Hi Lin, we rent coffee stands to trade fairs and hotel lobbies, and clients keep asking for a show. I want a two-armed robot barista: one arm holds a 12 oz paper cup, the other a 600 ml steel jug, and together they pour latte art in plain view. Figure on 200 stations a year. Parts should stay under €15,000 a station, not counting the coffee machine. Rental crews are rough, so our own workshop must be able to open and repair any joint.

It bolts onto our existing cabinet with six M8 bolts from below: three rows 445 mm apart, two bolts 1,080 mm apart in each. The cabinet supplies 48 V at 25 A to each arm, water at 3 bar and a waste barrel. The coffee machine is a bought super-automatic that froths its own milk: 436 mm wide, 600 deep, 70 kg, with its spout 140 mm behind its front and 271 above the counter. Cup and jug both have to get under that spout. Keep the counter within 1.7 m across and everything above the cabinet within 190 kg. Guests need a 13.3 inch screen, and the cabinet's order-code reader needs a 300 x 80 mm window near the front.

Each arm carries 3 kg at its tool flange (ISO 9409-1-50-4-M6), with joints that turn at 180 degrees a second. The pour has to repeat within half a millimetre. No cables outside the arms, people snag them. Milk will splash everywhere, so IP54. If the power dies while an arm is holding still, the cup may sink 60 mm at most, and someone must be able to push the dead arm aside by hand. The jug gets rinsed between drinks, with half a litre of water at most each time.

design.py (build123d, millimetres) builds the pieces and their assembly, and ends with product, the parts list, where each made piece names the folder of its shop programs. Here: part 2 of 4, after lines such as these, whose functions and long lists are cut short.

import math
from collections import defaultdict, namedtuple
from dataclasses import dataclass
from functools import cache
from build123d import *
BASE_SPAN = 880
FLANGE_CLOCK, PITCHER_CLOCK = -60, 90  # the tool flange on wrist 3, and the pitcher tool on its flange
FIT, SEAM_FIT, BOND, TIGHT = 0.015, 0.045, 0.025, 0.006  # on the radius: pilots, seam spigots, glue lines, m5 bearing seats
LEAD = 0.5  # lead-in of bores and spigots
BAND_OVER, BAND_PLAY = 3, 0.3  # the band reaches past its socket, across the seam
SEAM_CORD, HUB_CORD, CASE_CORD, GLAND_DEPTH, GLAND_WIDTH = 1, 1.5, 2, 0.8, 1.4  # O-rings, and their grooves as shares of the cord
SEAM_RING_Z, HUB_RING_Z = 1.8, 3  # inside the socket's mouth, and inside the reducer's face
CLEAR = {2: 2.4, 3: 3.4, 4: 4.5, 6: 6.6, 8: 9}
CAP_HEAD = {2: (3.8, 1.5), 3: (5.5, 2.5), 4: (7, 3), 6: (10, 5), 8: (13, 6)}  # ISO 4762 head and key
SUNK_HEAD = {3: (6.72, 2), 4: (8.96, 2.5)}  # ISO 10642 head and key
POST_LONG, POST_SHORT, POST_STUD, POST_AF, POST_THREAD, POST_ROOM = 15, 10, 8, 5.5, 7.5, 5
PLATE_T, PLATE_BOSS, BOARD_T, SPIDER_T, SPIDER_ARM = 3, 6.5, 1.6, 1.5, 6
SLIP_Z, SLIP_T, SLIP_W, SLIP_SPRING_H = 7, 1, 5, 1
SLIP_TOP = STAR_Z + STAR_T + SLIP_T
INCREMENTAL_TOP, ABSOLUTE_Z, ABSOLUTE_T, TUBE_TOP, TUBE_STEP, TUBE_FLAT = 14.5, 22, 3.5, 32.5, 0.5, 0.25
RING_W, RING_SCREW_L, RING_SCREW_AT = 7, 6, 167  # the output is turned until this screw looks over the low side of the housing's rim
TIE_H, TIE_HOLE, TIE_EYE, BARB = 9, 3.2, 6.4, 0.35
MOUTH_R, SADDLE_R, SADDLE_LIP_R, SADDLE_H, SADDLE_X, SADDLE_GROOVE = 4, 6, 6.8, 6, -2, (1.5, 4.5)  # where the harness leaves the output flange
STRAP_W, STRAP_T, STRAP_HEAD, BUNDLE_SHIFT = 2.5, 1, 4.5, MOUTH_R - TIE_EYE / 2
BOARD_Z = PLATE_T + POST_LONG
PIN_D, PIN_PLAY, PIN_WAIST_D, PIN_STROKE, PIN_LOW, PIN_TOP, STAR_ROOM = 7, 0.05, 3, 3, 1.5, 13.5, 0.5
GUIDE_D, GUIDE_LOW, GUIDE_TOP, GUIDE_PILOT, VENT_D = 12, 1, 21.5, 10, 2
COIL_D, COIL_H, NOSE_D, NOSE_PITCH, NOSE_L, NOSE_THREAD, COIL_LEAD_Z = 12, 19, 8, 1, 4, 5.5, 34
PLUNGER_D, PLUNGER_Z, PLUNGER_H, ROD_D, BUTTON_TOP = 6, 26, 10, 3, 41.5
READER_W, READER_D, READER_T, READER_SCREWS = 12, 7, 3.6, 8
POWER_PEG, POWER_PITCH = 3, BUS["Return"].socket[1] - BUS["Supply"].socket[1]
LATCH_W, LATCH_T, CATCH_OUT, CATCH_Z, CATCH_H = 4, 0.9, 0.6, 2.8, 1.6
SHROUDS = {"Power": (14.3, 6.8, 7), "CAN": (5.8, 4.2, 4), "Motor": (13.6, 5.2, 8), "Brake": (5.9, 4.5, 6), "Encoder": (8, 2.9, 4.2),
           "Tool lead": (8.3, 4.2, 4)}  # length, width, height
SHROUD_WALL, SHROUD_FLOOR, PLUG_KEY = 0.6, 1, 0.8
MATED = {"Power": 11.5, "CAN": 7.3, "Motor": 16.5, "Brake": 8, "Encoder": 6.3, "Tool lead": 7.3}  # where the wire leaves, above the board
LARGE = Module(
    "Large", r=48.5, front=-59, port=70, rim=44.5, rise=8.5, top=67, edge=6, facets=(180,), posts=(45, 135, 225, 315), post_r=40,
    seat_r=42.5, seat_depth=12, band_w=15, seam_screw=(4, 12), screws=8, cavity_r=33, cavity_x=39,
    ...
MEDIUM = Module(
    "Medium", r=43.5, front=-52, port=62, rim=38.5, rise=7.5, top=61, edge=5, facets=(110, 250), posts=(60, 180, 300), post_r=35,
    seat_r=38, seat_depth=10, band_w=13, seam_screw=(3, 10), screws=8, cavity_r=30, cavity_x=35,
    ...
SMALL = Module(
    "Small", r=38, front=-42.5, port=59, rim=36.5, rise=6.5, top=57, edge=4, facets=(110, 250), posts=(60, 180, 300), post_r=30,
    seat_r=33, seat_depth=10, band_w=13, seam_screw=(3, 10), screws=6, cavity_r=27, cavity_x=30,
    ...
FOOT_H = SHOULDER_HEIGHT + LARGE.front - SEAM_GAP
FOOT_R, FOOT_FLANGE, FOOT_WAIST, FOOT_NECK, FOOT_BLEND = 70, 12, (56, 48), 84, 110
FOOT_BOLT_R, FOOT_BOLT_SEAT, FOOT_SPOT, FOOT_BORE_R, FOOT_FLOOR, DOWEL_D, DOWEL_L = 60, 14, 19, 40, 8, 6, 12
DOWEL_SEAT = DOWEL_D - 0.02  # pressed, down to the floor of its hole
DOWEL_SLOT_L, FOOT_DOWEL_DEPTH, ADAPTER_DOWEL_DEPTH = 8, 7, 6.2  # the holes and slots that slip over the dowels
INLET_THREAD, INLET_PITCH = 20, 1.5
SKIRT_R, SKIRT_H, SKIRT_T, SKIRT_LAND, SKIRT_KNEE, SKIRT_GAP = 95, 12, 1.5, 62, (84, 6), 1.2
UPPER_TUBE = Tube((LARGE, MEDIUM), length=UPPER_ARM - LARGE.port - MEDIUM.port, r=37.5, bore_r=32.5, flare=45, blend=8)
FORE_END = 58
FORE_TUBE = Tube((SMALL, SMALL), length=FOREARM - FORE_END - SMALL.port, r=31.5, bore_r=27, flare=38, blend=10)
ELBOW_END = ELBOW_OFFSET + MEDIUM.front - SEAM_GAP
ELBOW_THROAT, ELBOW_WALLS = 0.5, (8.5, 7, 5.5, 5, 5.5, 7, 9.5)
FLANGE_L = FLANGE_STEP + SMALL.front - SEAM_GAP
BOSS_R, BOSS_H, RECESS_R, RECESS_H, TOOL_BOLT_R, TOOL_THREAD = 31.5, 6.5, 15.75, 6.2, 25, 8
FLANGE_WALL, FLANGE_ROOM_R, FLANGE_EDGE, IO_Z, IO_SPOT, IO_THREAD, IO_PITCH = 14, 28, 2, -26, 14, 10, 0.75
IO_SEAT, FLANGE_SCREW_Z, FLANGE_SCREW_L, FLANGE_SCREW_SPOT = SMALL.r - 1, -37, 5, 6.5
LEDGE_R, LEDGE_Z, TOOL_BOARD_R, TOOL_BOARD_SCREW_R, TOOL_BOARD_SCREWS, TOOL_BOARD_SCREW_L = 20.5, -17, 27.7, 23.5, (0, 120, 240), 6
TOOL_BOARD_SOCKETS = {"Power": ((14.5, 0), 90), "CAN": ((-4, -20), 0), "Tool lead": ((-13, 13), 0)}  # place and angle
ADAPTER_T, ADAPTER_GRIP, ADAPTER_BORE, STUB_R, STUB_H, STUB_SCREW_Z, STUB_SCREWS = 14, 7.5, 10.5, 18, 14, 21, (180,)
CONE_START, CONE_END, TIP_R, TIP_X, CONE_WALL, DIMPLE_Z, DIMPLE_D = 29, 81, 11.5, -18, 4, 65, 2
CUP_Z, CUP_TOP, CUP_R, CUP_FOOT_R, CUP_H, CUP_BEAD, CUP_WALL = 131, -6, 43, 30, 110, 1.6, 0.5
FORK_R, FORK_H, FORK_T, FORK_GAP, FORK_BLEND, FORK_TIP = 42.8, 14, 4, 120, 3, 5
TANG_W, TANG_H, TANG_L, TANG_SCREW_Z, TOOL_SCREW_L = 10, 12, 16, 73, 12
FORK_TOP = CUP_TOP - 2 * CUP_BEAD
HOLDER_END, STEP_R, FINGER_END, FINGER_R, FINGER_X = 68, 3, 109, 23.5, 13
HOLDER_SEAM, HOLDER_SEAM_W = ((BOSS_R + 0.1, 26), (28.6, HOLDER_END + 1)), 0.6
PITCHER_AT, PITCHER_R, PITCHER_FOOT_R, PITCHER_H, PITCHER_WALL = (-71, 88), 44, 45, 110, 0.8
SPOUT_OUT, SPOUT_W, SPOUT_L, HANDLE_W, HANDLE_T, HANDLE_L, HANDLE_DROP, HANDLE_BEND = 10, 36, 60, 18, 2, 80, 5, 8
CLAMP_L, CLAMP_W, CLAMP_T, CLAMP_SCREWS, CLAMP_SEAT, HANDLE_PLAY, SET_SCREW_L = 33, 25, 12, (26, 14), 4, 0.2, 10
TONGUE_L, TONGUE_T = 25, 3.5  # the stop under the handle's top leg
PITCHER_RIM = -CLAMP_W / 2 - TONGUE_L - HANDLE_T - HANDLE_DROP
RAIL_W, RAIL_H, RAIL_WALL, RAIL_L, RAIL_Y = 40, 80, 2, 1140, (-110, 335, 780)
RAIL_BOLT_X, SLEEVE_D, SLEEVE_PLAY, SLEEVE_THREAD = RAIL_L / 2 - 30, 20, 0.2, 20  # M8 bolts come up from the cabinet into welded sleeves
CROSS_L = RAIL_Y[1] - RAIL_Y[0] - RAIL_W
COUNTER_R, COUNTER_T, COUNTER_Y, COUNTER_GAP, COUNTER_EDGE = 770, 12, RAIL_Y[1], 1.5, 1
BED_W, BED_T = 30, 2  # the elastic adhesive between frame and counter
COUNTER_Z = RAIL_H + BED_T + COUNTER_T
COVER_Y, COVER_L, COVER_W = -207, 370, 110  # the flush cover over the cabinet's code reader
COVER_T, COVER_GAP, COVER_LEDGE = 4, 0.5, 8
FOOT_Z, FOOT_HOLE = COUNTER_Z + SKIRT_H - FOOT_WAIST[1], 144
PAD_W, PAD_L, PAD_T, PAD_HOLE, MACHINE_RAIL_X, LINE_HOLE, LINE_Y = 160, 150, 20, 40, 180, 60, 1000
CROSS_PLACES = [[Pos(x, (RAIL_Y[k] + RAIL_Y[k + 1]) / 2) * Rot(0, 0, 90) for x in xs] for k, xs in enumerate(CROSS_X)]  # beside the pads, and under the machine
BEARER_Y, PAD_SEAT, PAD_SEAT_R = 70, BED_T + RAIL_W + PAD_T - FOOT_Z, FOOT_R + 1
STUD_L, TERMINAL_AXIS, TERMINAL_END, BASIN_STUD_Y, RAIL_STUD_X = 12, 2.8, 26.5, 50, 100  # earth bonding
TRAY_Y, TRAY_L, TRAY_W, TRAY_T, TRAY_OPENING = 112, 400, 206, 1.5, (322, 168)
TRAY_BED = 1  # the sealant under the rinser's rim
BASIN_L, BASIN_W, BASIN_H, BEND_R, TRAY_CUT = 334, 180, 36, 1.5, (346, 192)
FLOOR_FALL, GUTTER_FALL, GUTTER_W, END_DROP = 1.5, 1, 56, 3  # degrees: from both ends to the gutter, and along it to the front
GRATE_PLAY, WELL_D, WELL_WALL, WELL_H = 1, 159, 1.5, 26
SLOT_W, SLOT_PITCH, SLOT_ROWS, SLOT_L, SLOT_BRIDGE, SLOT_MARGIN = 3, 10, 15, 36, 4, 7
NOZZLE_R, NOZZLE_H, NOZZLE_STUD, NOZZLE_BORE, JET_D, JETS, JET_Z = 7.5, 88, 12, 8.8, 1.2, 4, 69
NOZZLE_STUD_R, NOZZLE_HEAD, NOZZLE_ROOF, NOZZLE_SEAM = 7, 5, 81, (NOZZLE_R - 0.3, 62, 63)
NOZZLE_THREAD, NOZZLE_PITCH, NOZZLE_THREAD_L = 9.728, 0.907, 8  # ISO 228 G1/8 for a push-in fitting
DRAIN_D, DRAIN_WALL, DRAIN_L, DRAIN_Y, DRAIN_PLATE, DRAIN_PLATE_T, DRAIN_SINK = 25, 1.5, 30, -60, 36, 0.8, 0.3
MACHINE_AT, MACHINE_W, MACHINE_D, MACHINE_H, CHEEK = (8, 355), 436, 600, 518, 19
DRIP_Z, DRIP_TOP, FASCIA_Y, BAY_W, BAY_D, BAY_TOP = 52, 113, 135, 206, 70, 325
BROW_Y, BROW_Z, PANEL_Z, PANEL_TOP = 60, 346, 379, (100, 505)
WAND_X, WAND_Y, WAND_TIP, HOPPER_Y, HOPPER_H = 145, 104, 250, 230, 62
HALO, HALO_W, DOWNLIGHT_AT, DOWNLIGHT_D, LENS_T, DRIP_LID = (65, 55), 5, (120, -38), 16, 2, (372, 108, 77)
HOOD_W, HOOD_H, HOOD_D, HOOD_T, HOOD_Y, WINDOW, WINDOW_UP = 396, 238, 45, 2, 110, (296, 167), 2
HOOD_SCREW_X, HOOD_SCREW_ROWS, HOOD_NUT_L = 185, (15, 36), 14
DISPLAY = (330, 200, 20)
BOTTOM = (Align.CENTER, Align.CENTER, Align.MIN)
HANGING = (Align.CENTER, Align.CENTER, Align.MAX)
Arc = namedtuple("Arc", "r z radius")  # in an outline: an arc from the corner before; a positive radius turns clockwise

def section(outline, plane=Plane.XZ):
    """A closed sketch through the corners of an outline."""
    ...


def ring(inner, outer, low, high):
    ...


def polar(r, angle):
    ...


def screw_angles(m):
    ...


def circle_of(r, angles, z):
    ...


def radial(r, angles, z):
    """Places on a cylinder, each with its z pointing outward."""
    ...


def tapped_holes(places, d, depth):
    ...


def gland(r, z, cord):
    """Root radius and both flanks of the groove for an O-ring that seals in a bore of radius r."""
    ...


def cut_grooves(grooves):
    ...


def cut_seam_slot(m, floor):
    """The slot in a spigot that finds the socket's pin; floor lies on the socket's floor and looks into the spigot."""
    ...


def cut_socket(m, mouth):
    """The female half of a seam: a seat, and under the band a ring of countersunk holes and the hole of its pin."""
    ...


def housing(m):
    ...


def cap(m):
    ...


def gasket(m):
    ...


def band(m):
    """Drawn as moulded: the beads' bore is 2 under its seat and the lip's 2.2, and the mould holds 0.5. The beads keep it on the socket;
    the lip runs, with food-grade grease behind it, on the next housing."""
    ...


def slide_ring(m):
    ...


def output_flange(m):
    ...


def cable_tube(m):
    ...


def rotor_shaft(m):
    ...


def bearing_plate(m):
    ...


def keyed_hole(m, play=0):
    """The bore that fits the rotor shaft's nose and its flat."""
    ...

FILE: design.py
def incremental_ring(m):
    with BuildPart() as part:  # the star's wave spring holds its steel hub up against the snap ring
        with BuildSketch(Plane.XY.offset(INCREMENTAL_TOP)):
            Circle(m.nose_r + RING_W)
            add(keyed_hole(m), mode=Mode.SUBTRACT)
        extrude(amount=SLIP_TOP + SLIP_SPRING_H - INCREMENTAL_TOP)
    return part.part


def ring_screw_hole(m):
    return radial(m.ring_seat_r + RING_W, [0], ABSOLUTE_T / 2)[0]


def absolute_ring(m):
    with BuildPart() as part:  # comes off by its set screw, which frees the drive board
        revolve(ring(m.ring_seat_r + FIT, m.ring_seat_r + RING_W, 0, ABSOLUTE_T).moved(Rot(0, 0, 180)), Axis.Z)
        with Locations((TUBE_FLAT - m.ring_seat_r - FIT, 0)):
            Box(2, m.tube_r, ABSOLUTE_T, align=(Align.MAX, Align.CENTER, Align.MIN))
        with Locations(ring_screw_hole(m)):
            Hole(2 / 2, RING_W + 1)
    return part.part


def support_bush(m):
    bore, seat = m.ring_seat_r + 0.03, m.ring_seat_r + 1
    with BuildPart() as part:  # slit, so that its barb snaps through the cable plate
        revolve(section([(bore, -4), (seat - 0.2, -4), (seat + BARB, -SPIDER_T), (seat, -SPIDER_T), (seat, 0), (seat + 1.5, 0), (seat + 1.5, 1), (bore, 1)]), Axis.Z)
        Box(m.r, 2 * math.pi * BARB, 10, align=(Align.MAX, Align.CENTER, Align.CENTER), mode=Mode.SUBTRACT)
    return part.part


def make_harness_tie():
    stem, eye = TIE_HOLE / 2 - 0.05, TIE_EYE / 2
    with BuildPart() as part:  # drawn closed, with its tail cut off
        revolve(section([(0, -4), (1, -4), (TIE_HOLE / 2 + BARB, -SPIDER_T), (stem, -SPIDER_T), (stem, 0), (2.5, 0), (2.5, 1), (1.2, 2), (1.2, TIE_H), (0, TIE_H)]), Axis.Z)
        Box(1, 5, 4, align=HANGING, mode=Mode.SUBTRACT)
        with Locations(Pos(0, 0, TIE_H) * Rot(0, 90, 0)):
            Cylinder(eye + 1, 2.5)
            Cylinder(eye, 3, mode=Mode.SUBTRACT)
    return part.part


def make_saddle_tie():
    """Drawn closed round the saddle and the harness, with its tail cut off."""
    bundle, horn = TIE_EYE / 2, Vector(SADDLE_X, math.sqrt(SADDLE_R ** 2 - SADDLE_X ** 2))
    reach = horn + (BUNDLE_SHIFT, 0)
    x, y = polar(bundle, math.degrees(math.atan2(reach.Y, reach.X) - math.acos(bundle / reach.length)))
    loop = section([Arc(horn.X, -horn.Y, -SADDLE_R), (x - BUNDLE_SHIFT, -y), Arc(x - BUNDLE_SHIFT, y, -bundle), (horn.X, horn.Y)], Plane.XY)
    with BuildPart() as part:
        with BuildSketch():
            add(loop)
            offset(amount=STRAP_T)
            add(loop, mode=Mode.SUBTRACT)
        extrude(amount=STRAP_W / 2, both=True)
        with Locations((0.1 - SADDLE_R - STRAP_T, 0)):
            Box(STRAP_HEAD - 1, STRAP_HEAD, STRAP_HEAD, align=(Align.MAX, Align.CENTER, Align.CENTER))
    return part.part


def make_incremental_reader():
    with BuildPart() as part:
        Box(5, 8, BOARD_Z - INCREMENTAL_TOP - 0.5, align=HANGING)
    return part.part


def make_absolute_reader():
    with BuildPart() as part:
        Box(READER_D, READER_W, READER_T, align=HANGING)
        with GridLocations(0, READER_SCREWS, 1, 2):
            Hole(1)
    return part.part


def make_solenoid():
    """Screws into the top of the brake sleeve. Its rod only presses on the pin, so it neither guides the pin nor feels the blow."""
    with BuildPart() as part:
        with Locations((0, 0, GUIDE_TOP)):
            Cylinder(COIL_D / 2, COIL_H, align=BOTTOM)
            Cylinder(NOSE_D / 2, NOSE_L, align=HANGING)
        with Locations((0, 0, PLUNGER_Z)):
            Cylinder(PLUNGER_D / 2 + 0.1, PLUNGER_H + PIN_STROKE, align=BOTTOM, mode=Mode.SUBTRACT)
        with Locations((0, 0, GUIDE_TOP + COIL_H)):
            Hole(ROD_D / 2 + 0.05, COIL_H + NOSE_L)
    return part.part


def make_plunger():
    with BuildPart() as part:  # its stem stands out of the coil: with the cap off, a finger on it frees the joint without power
        with Locations((0, 0, PIN_TOP)):
            Cylinder(ROD_D / 2, BUTTON_TOP - PIN_TOP, align=BOTTOM)
        chamfer(part.edges().filter_by(GeomType.CIRCLE), 0.3)
        with Locations((0, 0, PLUNGER_Z)):
            Cylinder(PLUNGER_D / 2, PLUNGER_H, align=BOTTOM)
    return part.part


def plug_sketch(kind):
    """One corner is cut off as the key."""
    x, y = (size / 2 - SHROUD_WALL for size in SHROUDS[kind][:2])
    return section([(-x, -y), (x, -y), (x, y, PLUG_KEY), (-x, y)], Plane.XY.offset(SHROUD_FLOOR))


def shrouded_socket(kind):
    with BuildPart() as part:  # the contacts, and the small sockets' latches, are left off
        Box(*SHROUDS[kind], align=BOTTOM)
        extrude(plug_sketch(kind), amount=MATED[kind], mode=Mode.SUBTRACT)
        chamfer(part.faces().sort_by(Axis.Z)[-1].inner_wires()[0].edges(), 0.3)
    return part.part


def keyed_plug(kind):
    with BuildPart() as part:
        extrude(plug_sketch(kind), amount=MATED[kind] - SHROUD_FLOOR)
    return part.part


POWER_POLES = {"Supply": Pos(-POWER_PITCH / 2, 0), "Return": Pos(POWER_PITCH / 2, 0)}
CATCH_Y = -SHROUDS["Power"][1] / 2


def make_power_socket():
    shroud = shrouded_socket("Power")
    with BuildPart() as part:  # both poles lie in one keyed shroud, with a catch for the plug's latch
        add(shroud)
        extrude(section([(CATCH_Y, CATCH_Z), (CATCH_Y - CATCH_OUT, CATCH_Z), (CATCH_Y, CATCH_Z + CATCH_H)], Plane.YZ), amount=LATCH_W / 2, both=True)
        with Locations(*POWER_POLES.values()):
            Cylinder(POWER_PEG / 2, BOARD_T + 1, align=HANGING)
    return part.part


def make_power_plug():
    body, top, inner, barb = keyed_plug("Power"), MATED["Power"], CATCH_Y - CATCH_OUT - 0.05, CATCH_Z - 0.05
    latch = [(0, top), (inner - LATCH_T, top), (inner - LATCH_T, barb - CATCH_H), (inner, barb - CATCH_H), (CATCH_Y - 0.05, barb - 0.4), (CATCH_Y - 0.05, barb),
             (inner, barb), (inner, top - 1.2), (0, top - 1.2)]
    with BuildPart() as part:  # the crimped contacts snap into it once the wires are threaded
        add(body)
        extrude(section(latch, Plane.YZ), amount=LATCH_W / 2, both=True)
    return part.part


def standoff(length):
    with BuildPart() as part:
        with BuildSketch():
            RegularPolygon(POST_AF / 2, 6, major_radius=False, rotation=30)
        extrude(amount=length)
        Cylinder(1.5, POST_STUD, align=HANGING)
        with Locations((0, 0, length)):
            Hole(1.5, POST_THREAD)
    return part.part


def hex_socket(key, z):
    with BuildSketch(Plane.XY.offset(z)) as socket:
        RegularPolygon(key / 2, 6, major_radius=False)
    return socket.sketch


def cap_screw(d, length):
    head, key = CAP_HEAD[d]
    with BuildPart() as part:
        revolve(section([(0, -length), (d / 2, -length, d / 10), (d / 2, 0), (head / 2, 0), (head / 2, d, d / 12), (0, d)]), Axis.Z)
        extrude(hex_socket(key, d), amount=-0.55 * d, mode=Mode.SUBTRACT)
    return part.part


def sunk_screw(d, length):
    head, key = SUNK_HEAD[d]
    with BuildPart() as part:
        revolve(section([(0, -length), (d / 2, -length, d / 10), (d / 2, (d - head) / 2), (head / 2, 0), (0, 0)]), Axis.Z)
        extrude(hex_socket(key, 0), amount=-0.44 * d, mode=Mode.SUBTRACT)
    return part.part


def set_screw(d, length):
    key = {2: 0.9, 4: 2}[d]
    with BuildPart() as part:
        revolve(section([(0, -length), (d / 2, -length, 0.12 * d), (d / 2, 0), (0, 0)]), Axis.Z)
        extrude(hex_socket(key, 0), amount=-0.39 * length, mode=Mode.SUBTRACT)
    return part.part


def make_flange_screw():
    with BuildPart() as part:  # ISO 7380 M3
        revolve(section([(0, -FLANGE_SCREW_L), (1.5, -FLANGE_SCREW_L, 0.3), (1.5, 0), (2.85, 0), (2.85, 0.3), Arc(1.3, 1.65, -3), (0, 1.65)]), Axis.Z)
        extrude(hex_socket(2, 1.65), amount=-1.1, mode=Mode.SUBTRACT)
    return part.part


def dowel_pin(d, length):
    with BuildPart() as part:
        revolve(section([(0, 0), (d / 2, 0, d / 10), (d / 2, length, d / 10), (0, length)]), Axis.Z)
    return part.part


def panel_socket(thread, depth, flange, nose, high):
    """A round connector that screws in up to its flange; the plug comes from +z."""
    with BuildPart() as part:
        revolve(section([(0, -depth), (thread / 2, -depth, LEAD), (thread / 2, 0), (flange / 2, 0), (flange / 2, 2.5), (nose / 2, 2.5), (nose / 2, high, LEAD),
                         (nose / 2 - 1.5, high), (nose / 2 - 1.5, 3), (0, 3)]), Axis.Z)
    return part.part


def make_earth_stud():
    with BuildPart() as part:
        revolve(section([(0, 0), (3.75, 0), (3.75, 1), (3, 1), (3, STUD_L, LEAD), (0, STUD_L)]), Axis.Z)
    return part.part


def make_earth_terminal():
    with BuildPart() as part:
        with BuildSketch():
            Circle(6)
            Rectangle(13, 4.8, align=(Align.MIN, Align.CENTER))
            Circle(3.2, mode=Mode.SUBTRACT)
        extrude(amount=1)
        with Locations(Pos(12.2, 0, TERMINAL_AXIS) * Rot(0, 90, 0)):
            Cylinder(3.35, TERMINAL_END - 12.2, align=BOTTOM)
    return part.part


def make_earth_nut():
    with BuildPart() as part:
        extrude(hex_socket(10, 0), amount=5.2)
        Hole(3)
    return part.part


def make_grommet():
    with BuildPart() as part:
        revolve(section([(27.8, -21), (29.5, -21, 0.6), (29.5, 0), (35, 0), (35, 3, 1.2), (27.8, 3, 1)]), Axis.Z)
    return part.part


# ================================================================ links
FOOT_OUTLINE = [(0, 0), (FOOT_R, 0, 1), (FOOT_R, FOOT_FLANGE), FOOT_WAIST, Arc(LARGE.r, FOOT_NECK, FOOT_BLEND), (LARGE.r, FOOT_H),
                (FOOT_BORE_R, FOOT_H), (FOOT_BORE_R, FOOT_FLOOR), (0, FOOT_FLOOR)]
CROSSWISE = (45, 135, 225, 315)
FOOT_DOWELS = (90, 270)  # in a hole, in a slot


def dowel_slot(r, angle):
    """Radial, so that its dowel only clocks a piece that a hole or spigot already centres."""
    with BuildSketch() as slot:
        with PolarLocations(r, 1, angle):
            SlotOverall(DOWEL_SLOT_L, DOWEL_D + 2 * FIT)
    return slot.sketch


def make_foot():
    with BuildPart() as part:
        revolve(section(FOOT_OUTLINE), Axis.Z)
        cut_socket(LARGE, Pos(0, 0, FOOT_H))
        with Locations(*circle_of(FOOT_BOLT_R, CROSSWISE, FOOT_BOLT_SEAT)):
            Cylinder(FOOT_SPOT / 2, FOOT_NECK, align=BOTTOM, mode=Mode.SUBTRACT)
            Hole(CLEAR[8] / 2, FOOT_BOLT_SEAT)
        with Locations(polar(FOOT_BOLT_R, FOOT_DOWELS[0])):
            Hole(DOWEL_D / 2 + FIT, FOOT_DOWEL_DEPTH)
        extrude(dowel_slot(FOOT_BOLT_R, FOOT_DOWELS[1]), amount=FOOT_DOWEL_DEPTH, mode=Mode.SUBTRACT)
        Hole(INLET_THREAD / 2, FOOT_FLOOR)
    return part.part


SKIRT_BORE_R = FOOT_BOLT_R - FOOT_SPOT / 2
SKIRT_INSIDE = [(SKIRT_BORE_R, SKIRT_H - SKIRT_T), (SKIRT_LAND, SKIRT_H - SKIRT_T), (SKIRT_KNEE[0], SKIRT_KNEE[1] - SKIRT_T), (SKIRT_R - 0.6, 0)]
SKIRT_OUTLINE = [*SKIRT_INSIDE, (SKIRT_R, SKIRT_T - 0.1), (SKIRT_KNEE[0] + 0.4, SKIRT_KNEE[1] - 0.05), (SKIRT_LAND + 0.2, SKIRT_H), (SKIRT_BORE_R, SKIRT_H)]


def skirt_opening():
    """It follows the foot, with a tongue in each bolt recess."""
    with BuildSketch(Plane.XY.offset(SKIRT_H - SKIRT_T)) as opening:
        Circle(FOOT_WAIST[0] + SKIRT_GAP)
        with Locations(*circle_of(FOOT_BOLT_R, CROSSWISE, 0)):
            Circle(FOOT_SPOT / 2 - SKIRT_GAP, mode=Mode.SUBTRACT)
        fillet([v for v in opening.vertices() if abs(v.Y) > 1], 1.6)
    return opening.sketch


def make_skirt():
    with BuildPart() as part:
        revolve(section(SKIRT_OUTLINE), Axis.Z)
        extrude(skirt_opening(), amount=SKIRT_T, mode=Mode.SUBTRACT)
    return part.part


def make_foot_sealant():
    foot = make_foot().moved(Pos(0, 0, FOOT_Z - COUNTER_Z))
    with BuildPart() as part:  # fills the gap between skirt and foot
        extrude(skirt_opening(), amount=SKIRT_T)
        add(foot, mode=Mode.SUBTRACT)
        Hole(FOOT_BORE_R)
    return part.part


def make_skirt_sealant():
    with BuildPart() as part:  # beds the skirt's rim on the counter
        revolve(section([(SKIRT_KNEE[0], 0), SKIRT_INSIDE[3], SKIRT_INSIDE[2]]), Axis.Z)
    return part.part


def tube_end(t, m):
    """From the bore round the spigot to the shoulder, and down the flare to the waist; z = 0 is the shoulder."""
    spigot, land, slope = m.seat_depth - 0.5, BAND_OVER + BAND_PLAY, math.radians(t.flare)
    knee = t.r + t.blend * (1 - math.cos(slope))
    cone = land + (m.groove_r - knee) / math.tan(slope)
    return [(t.bore_r, -spigot, LEAD), (m.seat_r - SEAM_FIT, -spigot, LEAD), (m.seat_r - SEAM_FIT, 0), (m.groove_r, 0), (m.groove_r, land), (knee, cone),
            (t.r, cone + t.blend * math.sin(slope))]


def arm_tube_outline(t):
    near, far = tube_end(t, t.ends[0]), [(r, t.length - z, *lead) for r, z, *lead in tube_end(t, t.ends[1])[::-1]]
    return [*near[:-1], Arc(*near[-1], t.blend), far[0], Arc(*far[1], t.blend), *far[2:]]


def arm_tube_taps(t):
    """Thread, depth and places of the screw ring in each spigot."""
    heights = (-t.ends[0].seat_depth / 2, t.length + t.ends[1].seat_depth / 2)
    return [(m.seam_screw[0], m.seat_r - t.bore_r, radial(m.seat_r, screw_angles(m), z)) for m, z in zip(t.ends, heights)]


def arm_tube_rings(t):
    """Radius, height and cord of the O-ring on each spigot."""
    return [(m.seat_r, z, SEAM_CORD) for m, z in zip(t.ends, (-SEAM_RING_Z, t.length + SEAM_RING_Z))]


def arm_tube(t):
    near, far = t.ends
    with BuildPart() as part:
        revolve(section(arm_tube_outline(t)), Axis.Z)
        cut_grooves(gland(*seal) for seal in arm_tube_rings(t))
        cut_seam_slot(near, Pos(0, 0, -near.seat_depth))
        cut_seam_slot(far, Pos(0, 0, t.length + far.seat_depth) * Rot(180, 0, 0))
        for d, depth, holes in arm_tube_taps(t):
            with Locations(*holes):
                Hole(d / 2, depth + 1)
    return part.part


def make_upper_arm_tube():
    return arm_tube(UPPER_TUBE)


def make_forearm_tube():
    return arm_tube(FORE_TUBE)


ELBOW_MOUTHS = ((MEDIUM, Pos(0, 0, ELBOW_END)), (SMALL, Pos(FORE_END, 0, 0) * Rot(0, 90, 180)))


def elbow_body(hollow=False, stock=0):
    """A quarter bend that narrows from the medium seam to the small one, with a straight ring at each end."""
    pivot, rounds, last = (MEDIUM.r + ELBOW_THROAT, 0, SMALL.r + ELBOW_THROAT), [], len(ELBOW_WALLS) - 1
    walls = [wall * hollow for wall in ELBOW_WALLS]
    for k, wall in enumerate(walls):
        r = SMALL.r + (MEDIUM.r - SMALL.r) * (1 + math.cos(math.pi * k / last)) / 2
        with BuildSketch(Plane(Pos(pivot) * Rot(0, -90 * k / last, 0) * Pos(-r - ELBOW_THROAT, 0))) as circle:
            Circle(r - wall)
        rounds.append(circle.sketch)
    with BuildPart() as body:
        loft(rounds)
        extrude(rounds[0], amount=ELBOW_END - pivot[2] + stock, dir=(0, 0, 1))
        extrude(rounds[-1], amount=FORE_END - pivot[0] + stock, dir=(1, 0, 0))
    return body.part


def make_elbow():
    outside, inside = elbow_body(), elbow_body(hollow=True)
    with BuildPart() as part:
        add(outside)
        add(inside, mode=Mode.SUBTRACT)
        for m, mouth in ELBOW_MOUTHS:
            cut_socket(m, mouth)
    return part.part


TOOL_FLANGE_OUTLINE = [(SMALL.r, -FLANGE_L), (SMALL.r, -BOSS_H, FLANGE_EDGE), (BOSS_R, -BOSS_H), (BOSS_R, 0, 1), (RECESS_R, 0, 1), (RECESS_R, -RECESS_H),
                       (0, -RECESS_H), (0, -FLANGE_WALL), (LEDGE_R, -FLANGE_WALL), (LEDGE_R, LEDGE_Z), (FLANGE_ROOM_R, LEDGE_Z), (FLANGE_ROOM_R, -FLANGE_L)]
TOOL_FLANGE_MOUTH = Pos(0, 0, -FLANGE_L) * Rot(180, 0, FLANGE_CLOCK)
IO_PLACE = radial(IO_SEAT, [180], IO_Z)[0]
FLANGE_SCREW = radial(SMALL.r - 0.3, [0], FLANGE_SCREW_Z)[0]
TOOL_BOARD_PLACE = Pos(0, 0, LEDGE_Z) * Rot(180, 0, 0)
TOOL_BOARD_HOLES, TOOL_BOARD_THREAD = circle_of(TOOL_BOARD_SCREW_R, TOOL_BOARD_SCREWS, 0), TOOL_BOARD_SCREW_L - BOARD_T + 1
TOOL_BOARD_SEATS = {kind: Pos(*xy, BOARD_T) * Rot(0, 0, angle) for kind, (xy, angle) in TOOL_BOARD_SOCKETS.items()}


def make_tool_flange():
    with BuildPart() as part:
        revolve(section(TOOL_FLANGE_OUTLINE), Axis.Z)
        cut_socket(SMALL, TOOL_FLANGE_MOUTH)
        tapped_holes(circle_of(TOOL_BOLT_R, CROSSWISE, 0), 6, TOOL_THREAD)
        with Locations((TOOL_BOLT_R, 0, 0)):
            Hole(DOWEL_D / 2, RECESS_H)
        with Locations(IO_PLACE):
            Cylinder(IO_SPOT / 2, 2, align=BOTTOM, mode=Mode.SUBTRACT)
            Hole(IO_THREAD / 2, IO_SEAT - FLANGE_ROOM_R + 1)
        with Locations(FLANGE_SCREW):
            Cylinder(FLANGE_SCREW_SPOT / 2, 2, align=BOTTOM, mode=Mode.SUBTRACT)
        tapped_holes([FLANGE_SCREW], 3, FLANGE_SCREW_L + 1)
        tapped_holes([TOOL_BOARD_PLACE * at for at in TOOL_BOARD_HOLES], 3, TOOL_BOARD_THREAD)
    return part.part


def tool_board_sketch():
    with BuildSketch() as board:
        Circle(TOOL_BOARD_R)
    return board.sketch


def make_tool_board():
    """Ends the CAN bus, and stands between the arm's rail and bus and the tool socket."""
    with BuildPart() as part:
        extrude(tool_board_sketch(), amount=BOARD_T)
        with Locations(*TOOL_BOARD_HOLES):
            Hole(3.2 / 2)
        with Locations(*[TOOL_BOARD_SEATS["Power"] * pole for pole in POWER_POLES.values()]):
            Hole(POWER_PEG / 2 + 0.1)
    return part.part


# ================================================================ tools
ADAPTER_OUTLINE = [(0, -5), (RECESS_R - FIT, -5, LEAD), (RECESS_R - FIT, 0), (BOSS_R, 0, 0.3), (BOSS_R, ADAPTER_T, 0.3), (STUB_R, ADAPTER_T),
                   (STUB_R, ADAPTER_T + STUB_H, 1), (0, ADAPTER_T + STUB_H)]
STUB_TAPS, STUB_HOLES = (radial(r, STUB_SCREWS, STUB_SCREW_Z) for r in (STUB_R, BOSS_R))
HOLDER_HOLES = [Rot(0, 0, -PITCHER_CLOCK) * at for at in STUB_HOLES]
STUB_THREAD, STUB_SINK, STUB_END = 8.5, 0.5, ADAPTER_T + STUB_H + 0.5


def make_tool_adapter():
    with BuildPart() as part:
        revolve(section(ADAPTER_OUTLINE), Axis.Z)
        with Locations(*circle_of(TOOL_BOLT_R, CROSSWISE, ADAPTER_T)):
            CounterBoreHole(CLEAR[6] / 2, ADAPTER_BORE / 2, ADAPTER_T - ADAPTER_GRIP, ADAPTER_T)
        extrude(dowel_slot(TOOL_BOLT_R, 0), amount=ADAPTER_DOWEL_DEPTH, mode=Mode.SUBTRACT)
        tapped_holes(STUB_TAPS, 4, STUB_THREAD)
    return part.part


def disc(x, r, z):
    with BuildSketch(Plane.XY.offset(z)) as circle:
        with Locations((x, 0)):
            Circle(r)
    return circle.sketch


def cut_stub_holes(holes):
    """The countersunk screw that holds a tool on the adapter's stub"""
    with Locations(*holes):
        CounterSinkHole(CLEAR[4] / 2, SUNK_HEAD[4][0] / 2 + STUB_SINK, BOSS_R - STUB_R + 1, 90)


TANG_X = FORK_TOP - FORK_H + TANG_H / 2
TANG_SCREW = Pos(TIP_X - TIP_R + 3, 0, TANG_SCREW_Z) * Rot(0, -90, 0)


def make_cup_cone():
    share = (DIMPLE_Z - CONE_START) / (CONE_END - CONE_START)
    with BuildPart() as part:
        extrude(disc(0, BOSS_R, ADAPTER_T), amount=CONE_START - ADAPTER_T)
        loft([disc(0, BOSS_R, CONE_START), disc(TIP_X, TIP_R, CONE_END)])
        fillet(part.edges().group_by(Axis.Z)[-1], 2.5)
        extrude(disc(0, STUB_R + 0.15, ADAPTER_T), amount=STUB_END - ADAPTER_T, mode=Mode.SUBTRACT)
        cut_stub_holes(STUB_HOLES)
        loft([disc(0, STUB_R - 2, ADAPTER_T + STUB_H), disc(TIP_X * 0.6, TIP_R + 1, CONE_END - TANG_L - CONE_WALL)], mode=Mode.SUBTRACT)
        fillet(part.edges(Select.LAST).group_by(Axis.Z)[-1], 3)
        with Locations((TANG_X, 0, CONE_END)):
            Box(TANG_H + 0.4, TANG_W + 0.4, TANG_L + 0.5, align=HANGING, mode=Mode.SUBTRACT)
        with Locations(TANG_SCREW):
            Cylinder(3, 6, align=BOTTOM, mode=Mode.SUBTRACT)
            Hole(CLEAR[3] / 2, 4)
        with Locations(*[Pos(share * TIP_X, 0) * at for at in radial(BOSS_R + share * (TIP_R - BOSS_R), (90, 270), DIMPLE_Z)]):
            Hole(DIMPLE_D / 2, 1.2)
    return part.part


def cup_radius(x):
    return CUP_R - (CUP_TOP - x) * (CUP_R - CUP_FOOT_R) / CUP_H


CUP_PLACE = Pos(0, 0, CUP_Z) * Rot(0, 90, 0)


FORK_PLACE = CUP_PLACE * Pos(0, 0, FORK_TOP - FORK_H)
TANG_SHOULDER = CUP_Z - CONE_END
FORK_END = polar(FORK_R + FORK_T / 2, 180 - FORK_GAP / 2)[0] - FORK_T / 2 - 0.1
TANG_TAP = Pos(CUP_Z - TANG_SCREW_Z, 0, 0) * Rot(180, 0, 0)


def fork_sketch():
    with BuildSketch() as fork:
        SlotArc(Edge.make_circle(FORK_R + FORK_T / 2, start_angle=FORK_GAP / 2 - 180, end_angle=180 - FORK_GAP / 2), FORK_T)
        with Locations((FORK_R + FORK_T / 2, 0)):
            Rectangle(TANG_SHOULDER + TANG_L - FORK_R - FORK_T / 2, TANG_W, align=(Align.MIN, Align.CENTER))
        fillet([v for v in fork.vertices() if abs(abs(v.Y) - TANG_W / 2) < 0.01 and v.X < TANG_SHOULDER], FORK_BLEND)
    return fork.sketch


def make_cup_fork():
    """Its mouth is 73.6 wide. With the tool axis 48 over the counter it slides round a standing cup, which is 69.2 across there,
    and rises until the cup hangs by its bead; it leaves a cup the same way."""
    with BuildPart() as part:
        extrude(fork_sketch(), amount=FORK_H)
        with BuildSketch(Plane.XZ):
            with Locations((FORK_END, 0)):
                RectangleRounded(CUP_Z, FORK_H, FORK_TIP, align=Align.MIN)
        extrude(amount=2 * FORK_R, both=True, mode=Mode.INTERSECT)
        with Locations((TANG_SHOULDER, 0, TANG_H)):
            Box(2 * TANG_L, 2 * TANG_W, FORK_H, align=(Align.MIN, Align.CENTER, Align.MIN), mode=Mode.SUBTRACT)
        with Locations(TANG_TAP):
            Hole(3 / 2, TANG_H)
    return part.part


def make_paper_cup():
    foot = CUP_TOP - CUP_H
    with BuildPart() as part:
        revolve(section([(CUP_FOOT_R, foot), (cup_radius(FORK_TOP), FORK_TOP), (CUP_R + 0.6, FORK_TOP), Arc(CUP_R + 0.6, CUP_TOP, -CUP_BEAD), (CUP_R - CUP_WALL, CUP_TOP),
                         (cup_radius(foot + 6) - CUP_WALL, foot + 6), (0, foot + 6), (0, foot + 5.5), (cup_radius(foot + 5.5) - CUP_WALL, foot + 5.5), (CUP_FOOT_R - CUP_WALL, foot)]), Axis.Z)
    return part.part


CLAMP_PLACE = Pos(FINGER_X, 0, PITCHER_AT[1]) * Rot(0, 90, 0)
CLAMP_HOLES = [Pos(a * CLAMP_SCREWS[0] / 2, b * CLAMP_SCREWS[1] / 2) for a in (1, -1) for b in (1, -1)]
SET_SCREWS = [Pos(0, side * CLAMP_SCREWS[1] / 2) for side in (1, -1)]

HOLDER_OUTLINE = [(STUB_R + FIT, ADAPTER_T, LEAD), (BOSS_R, ADAPTER_T), (BOSS_R, CONE_START), Arc(FINGER_R, FINGER_END, -480), (0, FINGER_END), (0, HOLDER_END - CONE_WALL),
                  (STUB_R - 2, HOLDER_END - CONE_WALL), (STUB_R - 2, STUB_END), (STUB_R + FIT, STUB_END)]


def make_pitcher_holder():
    with BuildPart() as part:
        revolve(section(HOLDER_OUTLINE).moved(Rot(0, 0, 180)), Axis.Z)
        step = [(-BOSS_R, HOLDER_END), (FINGER_X - STEP_R, HOLDER_END), Arc(FINGER_X, HOLDER_END + STEP_R, -STEP_R), (FINGER_X, FINGER_END), (-BOSS_R, FINGER_END)]
        extrude(section(step), amount=BOSS_R, both=True, mode=Mode.SUBTRACT)
        for side in (1, -1):  # the seam along each side is a saw cut in one piece
            seam = [(side * r, z) for r, z in (*HOLDER_SEAM, (BOSS_R + 1, HOLDER_END + 1))]
            extrude(section(seam, Plane.YZ), amount=HOLDER_SEAM_W / 2, both=True, mode=Mode.SUBTRACT)
        cut_stub_holes(HOLDER_HOLES)
        with Locations(*[CLAMP_PLACE * at * Pos(0, 0, CLAMP_SEAT) for at in CLAMP_HOLES]):
            Cylinder(3, 15, align=BOTTOM, mode=Mode.SUBTRACT)
            Hole(CLEAR[3] / 2, CLAMP_SEAT)
        with Locations(*[CLAMP_PLACE * at for at in SET_SCREWS]):
            Hole(4 / 2, 15)
    return part.part


def make_handle_clamp():
    """The handle slides down the groove until its top leg sits on the tongue, and the set screws pinch it there; half a turn frees it for washing."""
    with BuildPart() as part:
        Box(CLAMP_L, CLAMP_W, CLAMP_T, align=HANGING)
        with Locations((0, -CLAMP_W / 2, -CLAMP_T)):
            Box(HANDLE_W, TONGUE_L, TONGUE_T, align=(Align.CENTER, Align.MAX, Align.MIN))
        Box(HANDLE_W + HANDLE_PLAY, CLAMP_W, HANDLE_T + HANDLE_PLAY, align=HANGING, mode=Mode.SUBTRACT)
        with Locations(*CLAMP_HOLES):
            Hole(3 / 2)
    return part.part


PITCHER_PLACE = Pos(PITCHER_AT[0], PITCHER_RIM, PITCHER_AT[1]) * Rot(90, 0, 0)


def pitcher_body(wall):
    """The jug hangs from its rim at z = 0, with the spout toward -x."""
    lips = []
    for z, out, w in ((-SPOUT_L, -3, 0.4 * SPOUT_W), (0, SPOUT_OUT, SPOUT_W)):
        with BuildSketch(Plane.XY.offset(z)) as lip:
            Polygon((-PITCHER_R - out - 2 + 1.3 * wall, 0), (-PITCHER_R + 9, -w * 0.6 + wall), (-PITCHER_R + 9, w * 0.6 - wall), align=None)
            fillet(lip.vertices().sort_by(Axis.X)[0], 5 - wall)
        lips.append(lip.sketch)
    foot = wall - PITCHER_H
    with BuildPart() as body:
        revolve(section([(0, foot), (PITCHER_FOOT_R - 6, foot), Arc(PITCHER_FOOT_R - wall, 6 - PITCHER_H, wall - 6), (PITCHER_R - wall, 0), (0, 0)]), Axis.Z)
        loft(lips)
    return body.part


def make_pitcher():
    outside, inside, grip = pitcher_body(0), pitcher_body(PITCHER_WALL), FINGER_X - HANDLE_PLAY - PITCHER_AT[0]
    top, knee, end = -HANDLE_DROP, -HANDLE_DROP - HANDLE_BEND, -HANDLE_DROP - HANDLE_L
    handle = [(PITCHER_R - 1, top), (grip - HANDLE_BEND, top), Arc(grip, knee, HANDLE_BEND), (grip, end), (grip - HANDLE_T, end), (grip - HANDLE_T, knee),
              Arc(grip - HANDLE_BEND, top - HANDLE_T, HANDLE_T - HANDLE_BEND), (PITCHER_R - 1, top - HANDLE_T)]
    with BuildPart() as part:
        add(outside)
        extrude(section(handle), amount=HANDLE_W / 2, both=True)
        add(inside, mode=Mode.SUBTRACT)
    return part.part


# ================================================================ counter and rinser
def box_tube(length, height=RAIL_H):
    with BuildPart() as part:
        with BuildSketch(Plane.YZ):
            RectangleRounded(RAIL_W, height, 2 * RAIL_WALL)
            RectangleRounded(RAIL_W - 2 * RAIL_WALL, height - 2 * RAIL_WALL, RAIL_WALL, mode=Mode.SUBTRACT)
        extrude(amount=length / 2, both=True)
    return part.part


RAIL_HOLES = [Pos(side * RAIL_BOLT_X, 0, -RAIL_H / 2) * Rot(180, 0, 0) for side in (1, -1)]


def make_long_rail():
    tube = box_tube(RAIL_L)
    with BuildPart() as part:
        add(tube)
        with Locations(*RAIL_HOLES):
            Hole((SLEEVE_D + SLEEVE_PLAY) / 2)
    return part.part


def make_rail_sleeve():
    with BuildPart() as part:  # welded into both walls of the rail and ground flush
        Cylinder(SLEEVE_D / 2, RAIL_H, align=HANGING)
        tapped_holes([Pos(0, 0, 0)], 8, SLEEVE_THREAD)
    return part.part


def make_pad_bearer():
    return box_tube(PAD_W, RAIL_W)


def make_cross_rail():
    return box_tube(CROSS_L)


def make_arm_pad():
    with BuildPart() as part:  # seat, threads and dowel holes of both pads are cut in one set-up of the welded frame
        with Locations((0, 0, PAD_SEAT)):
            Box(PAD_W, PAD_L, PAD_T, align=HANGING)
        Cylinder(PAD_SEAT_R, PAD_SEAT, align=BOTTOM, mode=Mode.SUBTRACT)
        Hole(PAD_HOLE / 2)
        with Locations(*circle_of(FOOT_BOLT_R, CROSSWISE, 0)):
            Hole(8 / 2)
        with Locations(*circle_of(FOOT_BOLT_R, FOOT_DOWELS, 0)):
            Hole(DOWEL_SEAT / 2, DOWEL_L / 2)
    return part.part


def make_counter_adhesive():
    with BuildPart() as part:  # laid on every rail; it lets the laminate grow and shrink on the steel
        with BuildSketch():
            with Locations(*[(0, y) for y in RAIL_Y]):
                Rectangle(RAIL_L, BED_W)
            with Locations(*CROSS_PLACES[0], *CROSS_PLACES[1]):
                Rectangle(CROSS_L + RAIL_W, BED_W)
        extrude(amount=BED_T)
    return part.part


def cover_sketch(beyond=0):
    with BuildSketch() as oval:
        with Locations((0, COVER_Y - COUNTER_Y)):
            SlotOverall(COVER_L + 2 * beyond, COVER_W + 2 * beyond)
    return oval.sketch


def counter_sketch(side):
    with BuildSketch() as half:
        Circle(COUNTER_R)
        with Locations((0, side * (COUNTER_R + COUNTER_GAP) / 2)):
            Rectangle(2 * COUNTER_R + 10, COUNTER_R, mode=Mode.INTERSECT)
        if side < 0:
            with Locations((0, TRAY_Y - COUNTER_Y)):
                RectangleRounded(*TRAY_CUT, 8, mode=Mode.SUBTRACT)
            with Locations(*[(x * BASE_SPAN / 2, -COUNTER_Y) for x in (1, -1)]):
                Circle(FOOT_HOLE / 2, mode=Mode.SUBTRACT)
            add(cover_sketch(-COVER_LEDGE), mode=Mode.SUBTRACT)
        else:
            with Locations((0, LINE_Y - COUNTER_Y)):
                Circle(LINE_HOLE / 2, mode=Mode.SUBTRACT)
    return half.sketch


def counter_half(side):
    with BuildPart() as part:
        extrude(counter_sketch(side), amount=COUNTER_T)
        chamfer(part.faces().sort_by(Axis.Z)[-1].outer_wire().edges(), COUNTER_EDGE)
    return part.part


def make_front_counter():
    with BuildPart() as part:
        add(counter_half(-1))
        extrude(cover_sketch(COVER_GAP).moved(Pos(0, 0, COUNTER_T)), amount=-COVER_T, mode=Mode.SUBTRACT)
    return part.part


def make_reader_cover():
    with BuildPart() as part:
        with BuildSketch():
            SlotOverall(COVER_L, COVER_W)
        extrude(amount=COVER_T)
    return part.part


def make_rear_counter():
    return counter_half(1)


def tray_rim_sketch():
    with BuildSketch() as rim:
        RectangleRounded(TRAY_L, TRAY_W, 3)
        RectangleRounded(*TRAY_OPENING, 1.5, mode=Mode.SUBTRACT)
    return rim.sketch


def make_tray_rim():
    with BuildPart() as part:
        extrude(tray_rim_sketch(), amount=TRAY_T)
    return part.part


def make_tray_sealant():
    counter = counter_sketch(-1).moved(Pos(0, COUNTER_Y - TRAY_Y))
    with BuildPart() as part:  # beds the rim on the counter
        extrude(tray_rim_sketch(), amount=TRAY_BED)
        extrude(counter, amount=TRAY_BED, mode=Mode.INTERSECT)
    return part.part


def channel(width, height, t, plane):
    """The section of a sheet with both edges folded up; width and height are outside sizes."""
    a, r = width / 2, BEND_R + t
    return section([(-a, height), (-a, r), Arc(r - a, 0, -r), (a - r, 0), Arc(a, r, -r), (a, height), (a - t, height), (a - t, r), Arc(a - r, t, BEND_R),
                    (r - a, t), Arc(t - a, r, BEND_R), (t - a, height)], plane)


def end_sketch(width, height, t):
    """The plate that is welded over the end of a channel."""
    with BuildSketch() as plate:
        Rectangle(width, height, align=(Align.CENTER, Align.MIN))
        fillet(plate.vertices().group_by(Axis.Y)[0], BEND_R + t)
    return plate.sketch


def end_places(length, t):
    return [Pos(x, 0, 0) * Plane.YZ.location for x in (-length / 2, length / 2 - t)]


BASIN_HALF, GUTTER_TILT = BASIN_W / 2 - TRAY_T, Rot(GUTTER_FALL, 0, 0)
DRAIN_BACK = DRAIN_Y + DRAIN_PLATE / 2


def floor_height(x, y):
    """Of the basin's underside, over its middle."""
    return max(abs(x) - GUTTER_W / 2, 0) * math.tan(math.radians(FLOOR_FALL)) + y * math.tan(math.radians(GUTTER_FALL))


def basin_section():
    """A flat gutter, a rising floor on each side of it, and the two end walls."""
    outer, inner = ([(side * x, z) for side in (-1, 1) for x, z in ((a, 2 * BASIN_H), (a, floor_height(a, 0) + t), (GUTTER_W / 2, t))[::-side]]
                    for a, t in ((BASIN_L / 2, 0), (BASIN_L / 2 - TRAY_T, TRAY_T)))
    with BuildSketch(Plane(GUTTER_TILT * Plane.XZ.location)) as sketch:
        Polygon(*outer, *inner[::-1], align=None)
        for a, r in ((BASIN_L / 2, BEND_R + TRAY_T), (BASIN_L / 2 - TRAY_T, BEND_R)):
            fillet([v for v in sketch.vertices() if abs(abs(v.X) - a) < 0.01 and v.Y < BASIN_H / 2 and abs(v.Y - floor_height(a, 0) - BEND_R - TRAY_T + r) < 0.01], r)
    return sketch.sketch


def make_basin():
    profile = basin_section()
    with BuildPart() as part:  # the gutter ends in a notch for the drain plate
        extrude(profile, amount=BASIN_W, both=True)
        Box(2 * BASIN_L, 2 * BASIN_HALF, 2 * BASIN_H, mode=Mode.INTERSECT)
        Hole(NOZZLE_STUD_R + 0.1)
        with Locations((0, DRAIN_BACK)):
            Box(DRAIN_PLATE, BASIN_W, BASIN_H, align=(Align.CENTER, Align.MAX, Align.CENTER), mode=Mode.SUBTRACT)
    return part.part


def basin_end_sketch():
    return end_sketch(BASIN_L, BASIN_H + END_DROP, TRAY_T)


def make_basin_end():
    with BuildPart() as part:  # closes the front or the back
        extrude(basin_end_sketch(), amount=TRAY_T)
    return part.part


GRATE_L, GRATE_W = (size - 2 * GRATE_PLAY for size in TRAY_OPENING)


def grate_slots():
    """Middle and length of each slot; the bridges between them follow the round opening."""
    slots, end = [], GRATE_L / 2 - SLOT_MARGIN
    for row in range(SLOT_ROWS):
        y = (row - SLOT_ROWS // 2) * SLOT_PITCH
        r = WELL_D / 2 + SLOT_BRIDGE
        while (start := math.sqrt(r * r - y * y)) < end - 2 * SLOT_W:
            stop = math.sqrt((r + SLOT_L) ** 2 - y * y)
            stop = end if stop > end - 3 * SLOT_BRIDGE else stop
            slots += [(side * round((start + stop) / 2, 1), y, round(stop - start, 1)) for side in (1, -1)]
            r = math.hypot(stop, y) + SLOT_BRIDGE
    return slots


GRATE_LEG = BASIN_H - floor_height(GRATE_L / 2, 0)


def make_grate():
    with BuildPart() as part:  # lies face down here; its two legs are cut to the fall of the basin's floor
        extrude(channel(GRATE_L, BASIN_H, TRAY_T, Plane.XZ), amount=GRATE_W / 2, both=True)
        split(bisect_by=Plane(Pos(0, 0, GRATE_LEG) * GUTTER_TILT), keep=Keep.BOTTOM)
        with BuildSketch():
            Circle(WELL_D / 2 - WELL_WALL)
            for x, y, length in grate_slots():
                with Locations((x, y)):
                    SlotOverall(length, SLOT_W)
        extrude(amount=TRAY_T, mode=Mode.SUBTRACT)
    return part.part


def make_splash_ring():
    with BuildPart() as part:
        revolve(ring(WELL_D / 2 - WELL_WALL, WELL_D / 2, 0, WELL_H), Axis.Z)
    return part.part


def make_drain_spigot():
    with BuildPart() as part:
        revolve(ring(DRAIN_D / 2 - DRAIN_WALL, DRAIN_D / 2, 0, DRAIN_L), Axis.Z)
    return part.part


def drain_plate_sketch():
    with BuildSketch() as plate:
        with Locations((0, DRAIN_BACK - DRAIN_Y)):
            Rectangle(DRAIN_PLATE, BASIN_HALF + DRAIN_BACK, align=(Align.CENTER, Align.MAX))
        Circle(DRAIN_D / 2 - DRAIN_WALL, mode=Mode.SUBTRACT)
    return plate.sketch


def make_drain_plate():
    with BuildPart() as part:  # butt welded into the floor's notch, with its top under the floor's lowest point
        extrude(drain_plate_sketch(), amount=DRAIN_PLATE_T)
    return part.part


NOZZLE_OUTLINE = [(NOZZLE_STUD_R, -NOZZLE_STUD, 0.3), (NOZZLE_STUD_R, 0), (NOZZLE_R, 0), (NOZZLE_R, NOZZLE_H - NOZZLE_HEAD), Arc(NOZZLE_R - NOZZLE_HEAD, NOZZLE_H, -NOZZLE_HEAD),
                  (0, NOZZLE_H), (0, NOZZLE_ROOF + 0.3 * NOZZLE_BORE), (NOZZLE_BORE / 2, NOZZLE_ROOF), (NOZZLE_BORE / 2, -NOZZLE_STUD)]
JET_ANGLES, JET_DEPTH = range(0, 360, 360 // JETS), 7
HEAD_JET = Pos(NOZZLE_R - NOZZLE_HEAD, 0, NOZZLE_H - NOZZLE_HEAD) * Rot(0, 45, 0) * Pos(0, 0, NOZZLE_HEAD)
# Level jets rinse the upturned pitcher's mouth, slanted ones its wall, and the middle one its bottom
NOZZLE_JETS = [*radial(NOZZLE_R, JET_ANGLES, JET_Z), *(Rot(0, 0, a + 180 / JETS) * HEAD_JET for a in JET_ANGLES), Pos(0, 0, NOZZLE_H)]


def make_nozzle():
    with BuildPart() as part:
        revolve(section(NOZZLE_OUTLINE).moved(Rot(0, 0, 20)), Axis.Z)
        cut_grooves([NOZZLE_SEAM])
        with Locations((0, 0, -NOZZLE_STUD)):
            Hole(NOZZLE_THREAD / 2, NOZZLE_THREAD_L)
        with Locations(*NOZZLE_JETS):
            Hole(JET_D / 2, JET_DEPTH)
    return part.part


# ================================================================ espresso machine (bought; y runs back from its front) and screen
INSIDE_W = MACHINE_W - 2 * CHEEK
SOFFIT = Pos(0, FASCIA_Y + 4, BAY_TOP) * Rot(-math.degrees(math.atan2(BROW_Z - BAY_TOP, FASCIA_Y - BROW_Y - 20)), 0, 0)
HOOD_NUTS = [Pos(side * HOOD_SCREW_X, HOOD_Y + row, MACHINE_H) for side in (1, -1) for row in HOOD_SCREW_ROWS]


def make_machine_body():
    side = [(0, 0), (MACHINE_D, 0), (MACHINE_D, MACHINE_H), (PANEL_TOP[0], MACHINE_H), (BROW_Y - 2, PANEL_Z), (BROW_Y - 2, BROW_Z), (FASCIA_Y, BAY_TOP), (FASCIA_Y, DRIP_TOP), (0, DRIP_TOP)]
    face = [(0, DRIP_Z), (FASCIA_Y + BAY_D, DRIP_Z), (FASCIA_Y + BAY_D, DRIP_TOP), (FASCIA_Y + 4, DRIP_TOP), (FASCIA_Y + 4, BAY_TOP), (BROW_Y + 24, BROW_Z), (BROW_Y + 24, PANEL_Z),
            (BROW_Y + 6, PANEL_Z), (PANEL_TOP[0] + 6, PANEL_TOP[1]), (PANEL_TOP[0] + 16, PANEL_TOP[1]), (PANEL_TOP[0] + 16, MACHINE_H), (0, MACHINE_H)]
    with BuildPart() as part:
        extrude(section(side, Plane.YZ), amount=MACHINE_W / 2, both=True)
        chamfer([e for e in part.edges() if abs(e.center().X) > MACHINE_W / 2 - 1 and e.center().Z > 1], 3)
        extrude(section(face, Plane.YZ), amount=INSIDE_W / 2, both=True, mode=Mode.SUBTRACT)
        with Locations((0, FASCIA_Y, DRIP_TOP)):
            Box(BAY_W, 2 * BAY_D, BAY_TOP - DRIP_TOP, align=BOTTOM, mode=Mode.SUBTRACT)
        with BuildSketch(Plane.XY.offset(MACHINE_H)):  # bean hoppers
            with Locations((0, (HOPPER_Y + MACHINE_D) / 2 - 10)):
                RectangleRounded(MACHINE_W - 10, MACHINE_D - HOPPER_Y - 20, 20)
        extrude(amount=HOPPER_H)
        with Locations(*HOOD_NUTS):  # closed rivet nuts, set in its lid for the screen
            Hole(6 / 2, HOOD_NUT_L)
    return part.part


def make_machine_fascia():
    with BuildPart() as part:
        Box((INSIDE_W - BAY_W) / 2 - 5, 4, BAY_TOP - DRIP_TOP, align=(Align.CENTER, Align.MIN, Align.MIN))
    return part.part


def make_machine_light():
    with BuildPart() as part:
        Box(5, 4, BAY_TOP - DRIP_TOP, align=(Align.CENTER, Align.MIN, Align.MIN))
    return part.part


def make_machine_drip_tray():
    with BuildPart() as part:
        with Locations((0, -3, DRIP_Z)):
            Box(INSIDE_W, FASCIA_Y + BAY_D + 3, DRIP_TOP - DRIP_Z, align=(Align.CENTER, Align.MIN, Align.MIN))
        fillet(part.edges().filter_by(Axis.X).group_by(Axis.Y)[0], 3)
        with Locations((0, 85, DRIP_TOP)):
            with GridLocations(0, 10, 1, 9):
                Box(BAY_W - 40, 3, 4, mode=Mode.SUBTRACT)
        with Locations((0, 14, DRIP_TOP)):
            Box(52, 6, 8, mode=Mode.SUBTRACT)
        with BuildSketch(Plane.XY.offset(DRIP_TOP)):  # the seam round its lid
            with Locations((0, DRIP_LID[2])):
                Rectangle(*DRIP_LID[:2])
                Rectangle(DRIP_LID[0] - 2, DRIP_LID[1] - 2, mode=Mode.SUBTRACT)
        extrude(amount=-1, mode=Mode.SUBTRACT)
    return part.part


def make_machine_brow():
    plan = [(-INSIDE_W / 2, BROW_Y + 24), (-INSIDE_W / 2, BROW_Y), (-BAY_W / 2, BROW_Y), (-BAY_W / 2 + 30, BROW_Y - 10), (BAY_W / 2 - 30, BROW_Y - 10),
            (BAY_W / 2, BROW_Y), (INSIDE_W / 2, BROW_Y), (INSIDE_W / 2, BROW_Y + 24)]
    with BuildPart() as part:
        extrude(section(plan, Plane.XY.offset(BROW_Z)), amount=PANEL_Z - BROW_Z, dir=(0, 0, 1))
        split(bisect_by=Plane(Pos(0, BROW_Y, PANEL_Z) * Rot(40, 0, 0)), keep=Keep.BOTTOM)
    return part.part


def make_machine_panel():
    with BuildPart() as part:
        extrude(section([(BROW_Y + 2, PANEL_Z), (BROW_Y + 6, PANEL_Z), (PANEL_TOP[0] + 6, PANEL_TOP[1]), (PANEL_TOP[0] + 2, PANEL_TOP[1])], Plane.YZ), amount=INSIDE_W / 2, both=True)
    return part.part


def make_machine_trim():
    with BuildPart() as part:
        with Locations((0, *PANEL_TOP)):
            Box(INSIDE_W, 16, MACHINE_H - PANEL_TOP[1], align=(Align.CENTER, Align.MIN, Align.MIN))
        fillet(part.edges().filter_by(Axis.X).group_by(Axis.Y)[0].sort_by(Axis.Z)[-1], 6)
    return part.part


def make_machine_spout():
    with BuildPart() as part:
        revolve(section([(0, 0), (53, 0), (53, -22, 4), (30, -22), (30, -32, 3), (0, -32)]), Axis.Z)
        extrude(section([(-14, -32), (-27, -44), (-27, -54), (-18, -54), Arc(18, -54, 22), (27, -54), (27, -44), (14, -32)]), amount=9, both=True)
    return part.part


def make_machine_wand():
    with BuildPart() as part:
        revolve(section([(0, WAND_TIP), (9, WAND_TIP, 2), (9, WAND_TIP + 16), (6, WAND_TIP + 18), (6, BAY_TOP - 6), (12, BAY_TOP), (12, BROW_Z), (0, BROW_Z)]), Axis.Z)
        split(bisect_by=Plane(Pos(0, -WAND_Y) * SOFFIT), keep=Keep.BOTTOM)
    return part.part


def make_machine_wand_grip():
    with BuildPart() as part:
        revolve(section([(9, WAND_TIP + 4), (11, WAND_TIP + 4, 1), (11, WAND_TIP + 16, 1), (9, WAND_TIP + 16)]), Axis.Z)
    return part.part


def make_machine_halo():
    with BuildPart() as part:
        with BuildSketch():
            Ellipse(*HALO)
            Ellipse(HALO[0] - HALO_W, HALO[1] - HALO_W, mode=Mode.SUBTRACT)
            split(bisect_by=Plane.XZ, keep=Keep.TOP)
        extrude(amount=LENS_T, dir=(0, 0, -1))
    return part.part


def make_machine_downlight():
    with BuildPart() as part:
        Cylinder(DOWNLIGHT_D / 2, LENS_T, align=HANGING)
    return part.part


def make_screen_hood():
    with BuildPart() as part:
        extrude(channel(HOOD_H, HOOD_D, HOOD_T, Plane.YZ), amount=HOOD_W / 2 - HOOD_T, both=True)
        with BuildSketch():
            with Locations((0, -WINDOW_UP)):
                RectangleRounded(*WINDOW, 2)
        extrude(amount=HOOD_T, mode=Mode.SUBTRACT)
        with Locations(*[Pos(side * HOOD_SCREW_X, HOOD_H / 2, row) * Rot(-90, 0, 0) for side in (1, -1) for row in HOOD_SCREW_ROWS]):
            Hole(CLEAR[6] / 2, HOOD_T)
    return part.part


def make_hood_side():
    with BuildPart() as part:
        extrude(end_sketch(HOOD_H, HOOD_D, HOOD_T), amount=HOOD_T)
    return part.part


def make_display():
    with BuildPart() as part:
        Box(*DISPLAY, align=BOTTOM)
    return part.part


# ================================================================ the made pieces of the three module sizes
def make_large_housing():
    return housing(LARGE)


def make_medium_housing():
    return housing(MEDIUM)


def make_small_housing():
    return housing(SMALL)


def make_large_cap():
    return cap(LARGE)


def make_medium_cap():
    return cap(MEDIUM)


def make_small_cap():
    return cap(SMALL)


def make_large_gasket():
    return gasket(LARGE)


def make_medium_gasket():
    return gasket(MEDIUM)


def make_small_gasket():
    return gasket(SMALL)


def make_large_band():
    return band(LARGE)


def make_medium_band():
    return band(MEDIUM)


def make_small_band():
    return band(SMALL)


def make_large_slide_ring():
    return slide_ring(LARGE)


def make_medium_slide_ring():
    return slide_ring(MEDIUM)


def make_small_slide_ring():
    return slide_ring(SMALL)


def make_large_output_flange():
    return output_flange(LARGE)


def make_medium_output_flange():
    return output_flange(MEDIUM)


def make_small_output_flange():
    return output_flange(SMALL)


def make_large_cable_tube():
    return cable_tube(LARGE)


def make_medium_cable_tube():
    return cable_tube(MEDIUM)


def make_small_cable_tube():
    return cable_tube(SMALL)


def make_large_rotor_shaft():
    return rotor_shaft(LARGE)


def make_medium_rotor_shaft():
    return rotor_shaft(MEDIUM)


def make_small_rotor_shaft():
    return rotor_shaft(SMALL)


def make_large_bearing_plate():
    return bearing_plate(LARGE)


def make_medium_bearing_plate():
    return bearing_plate(MEDIUM)


def make_small_bearing_plate():
    return bearing_plate(SMALL)
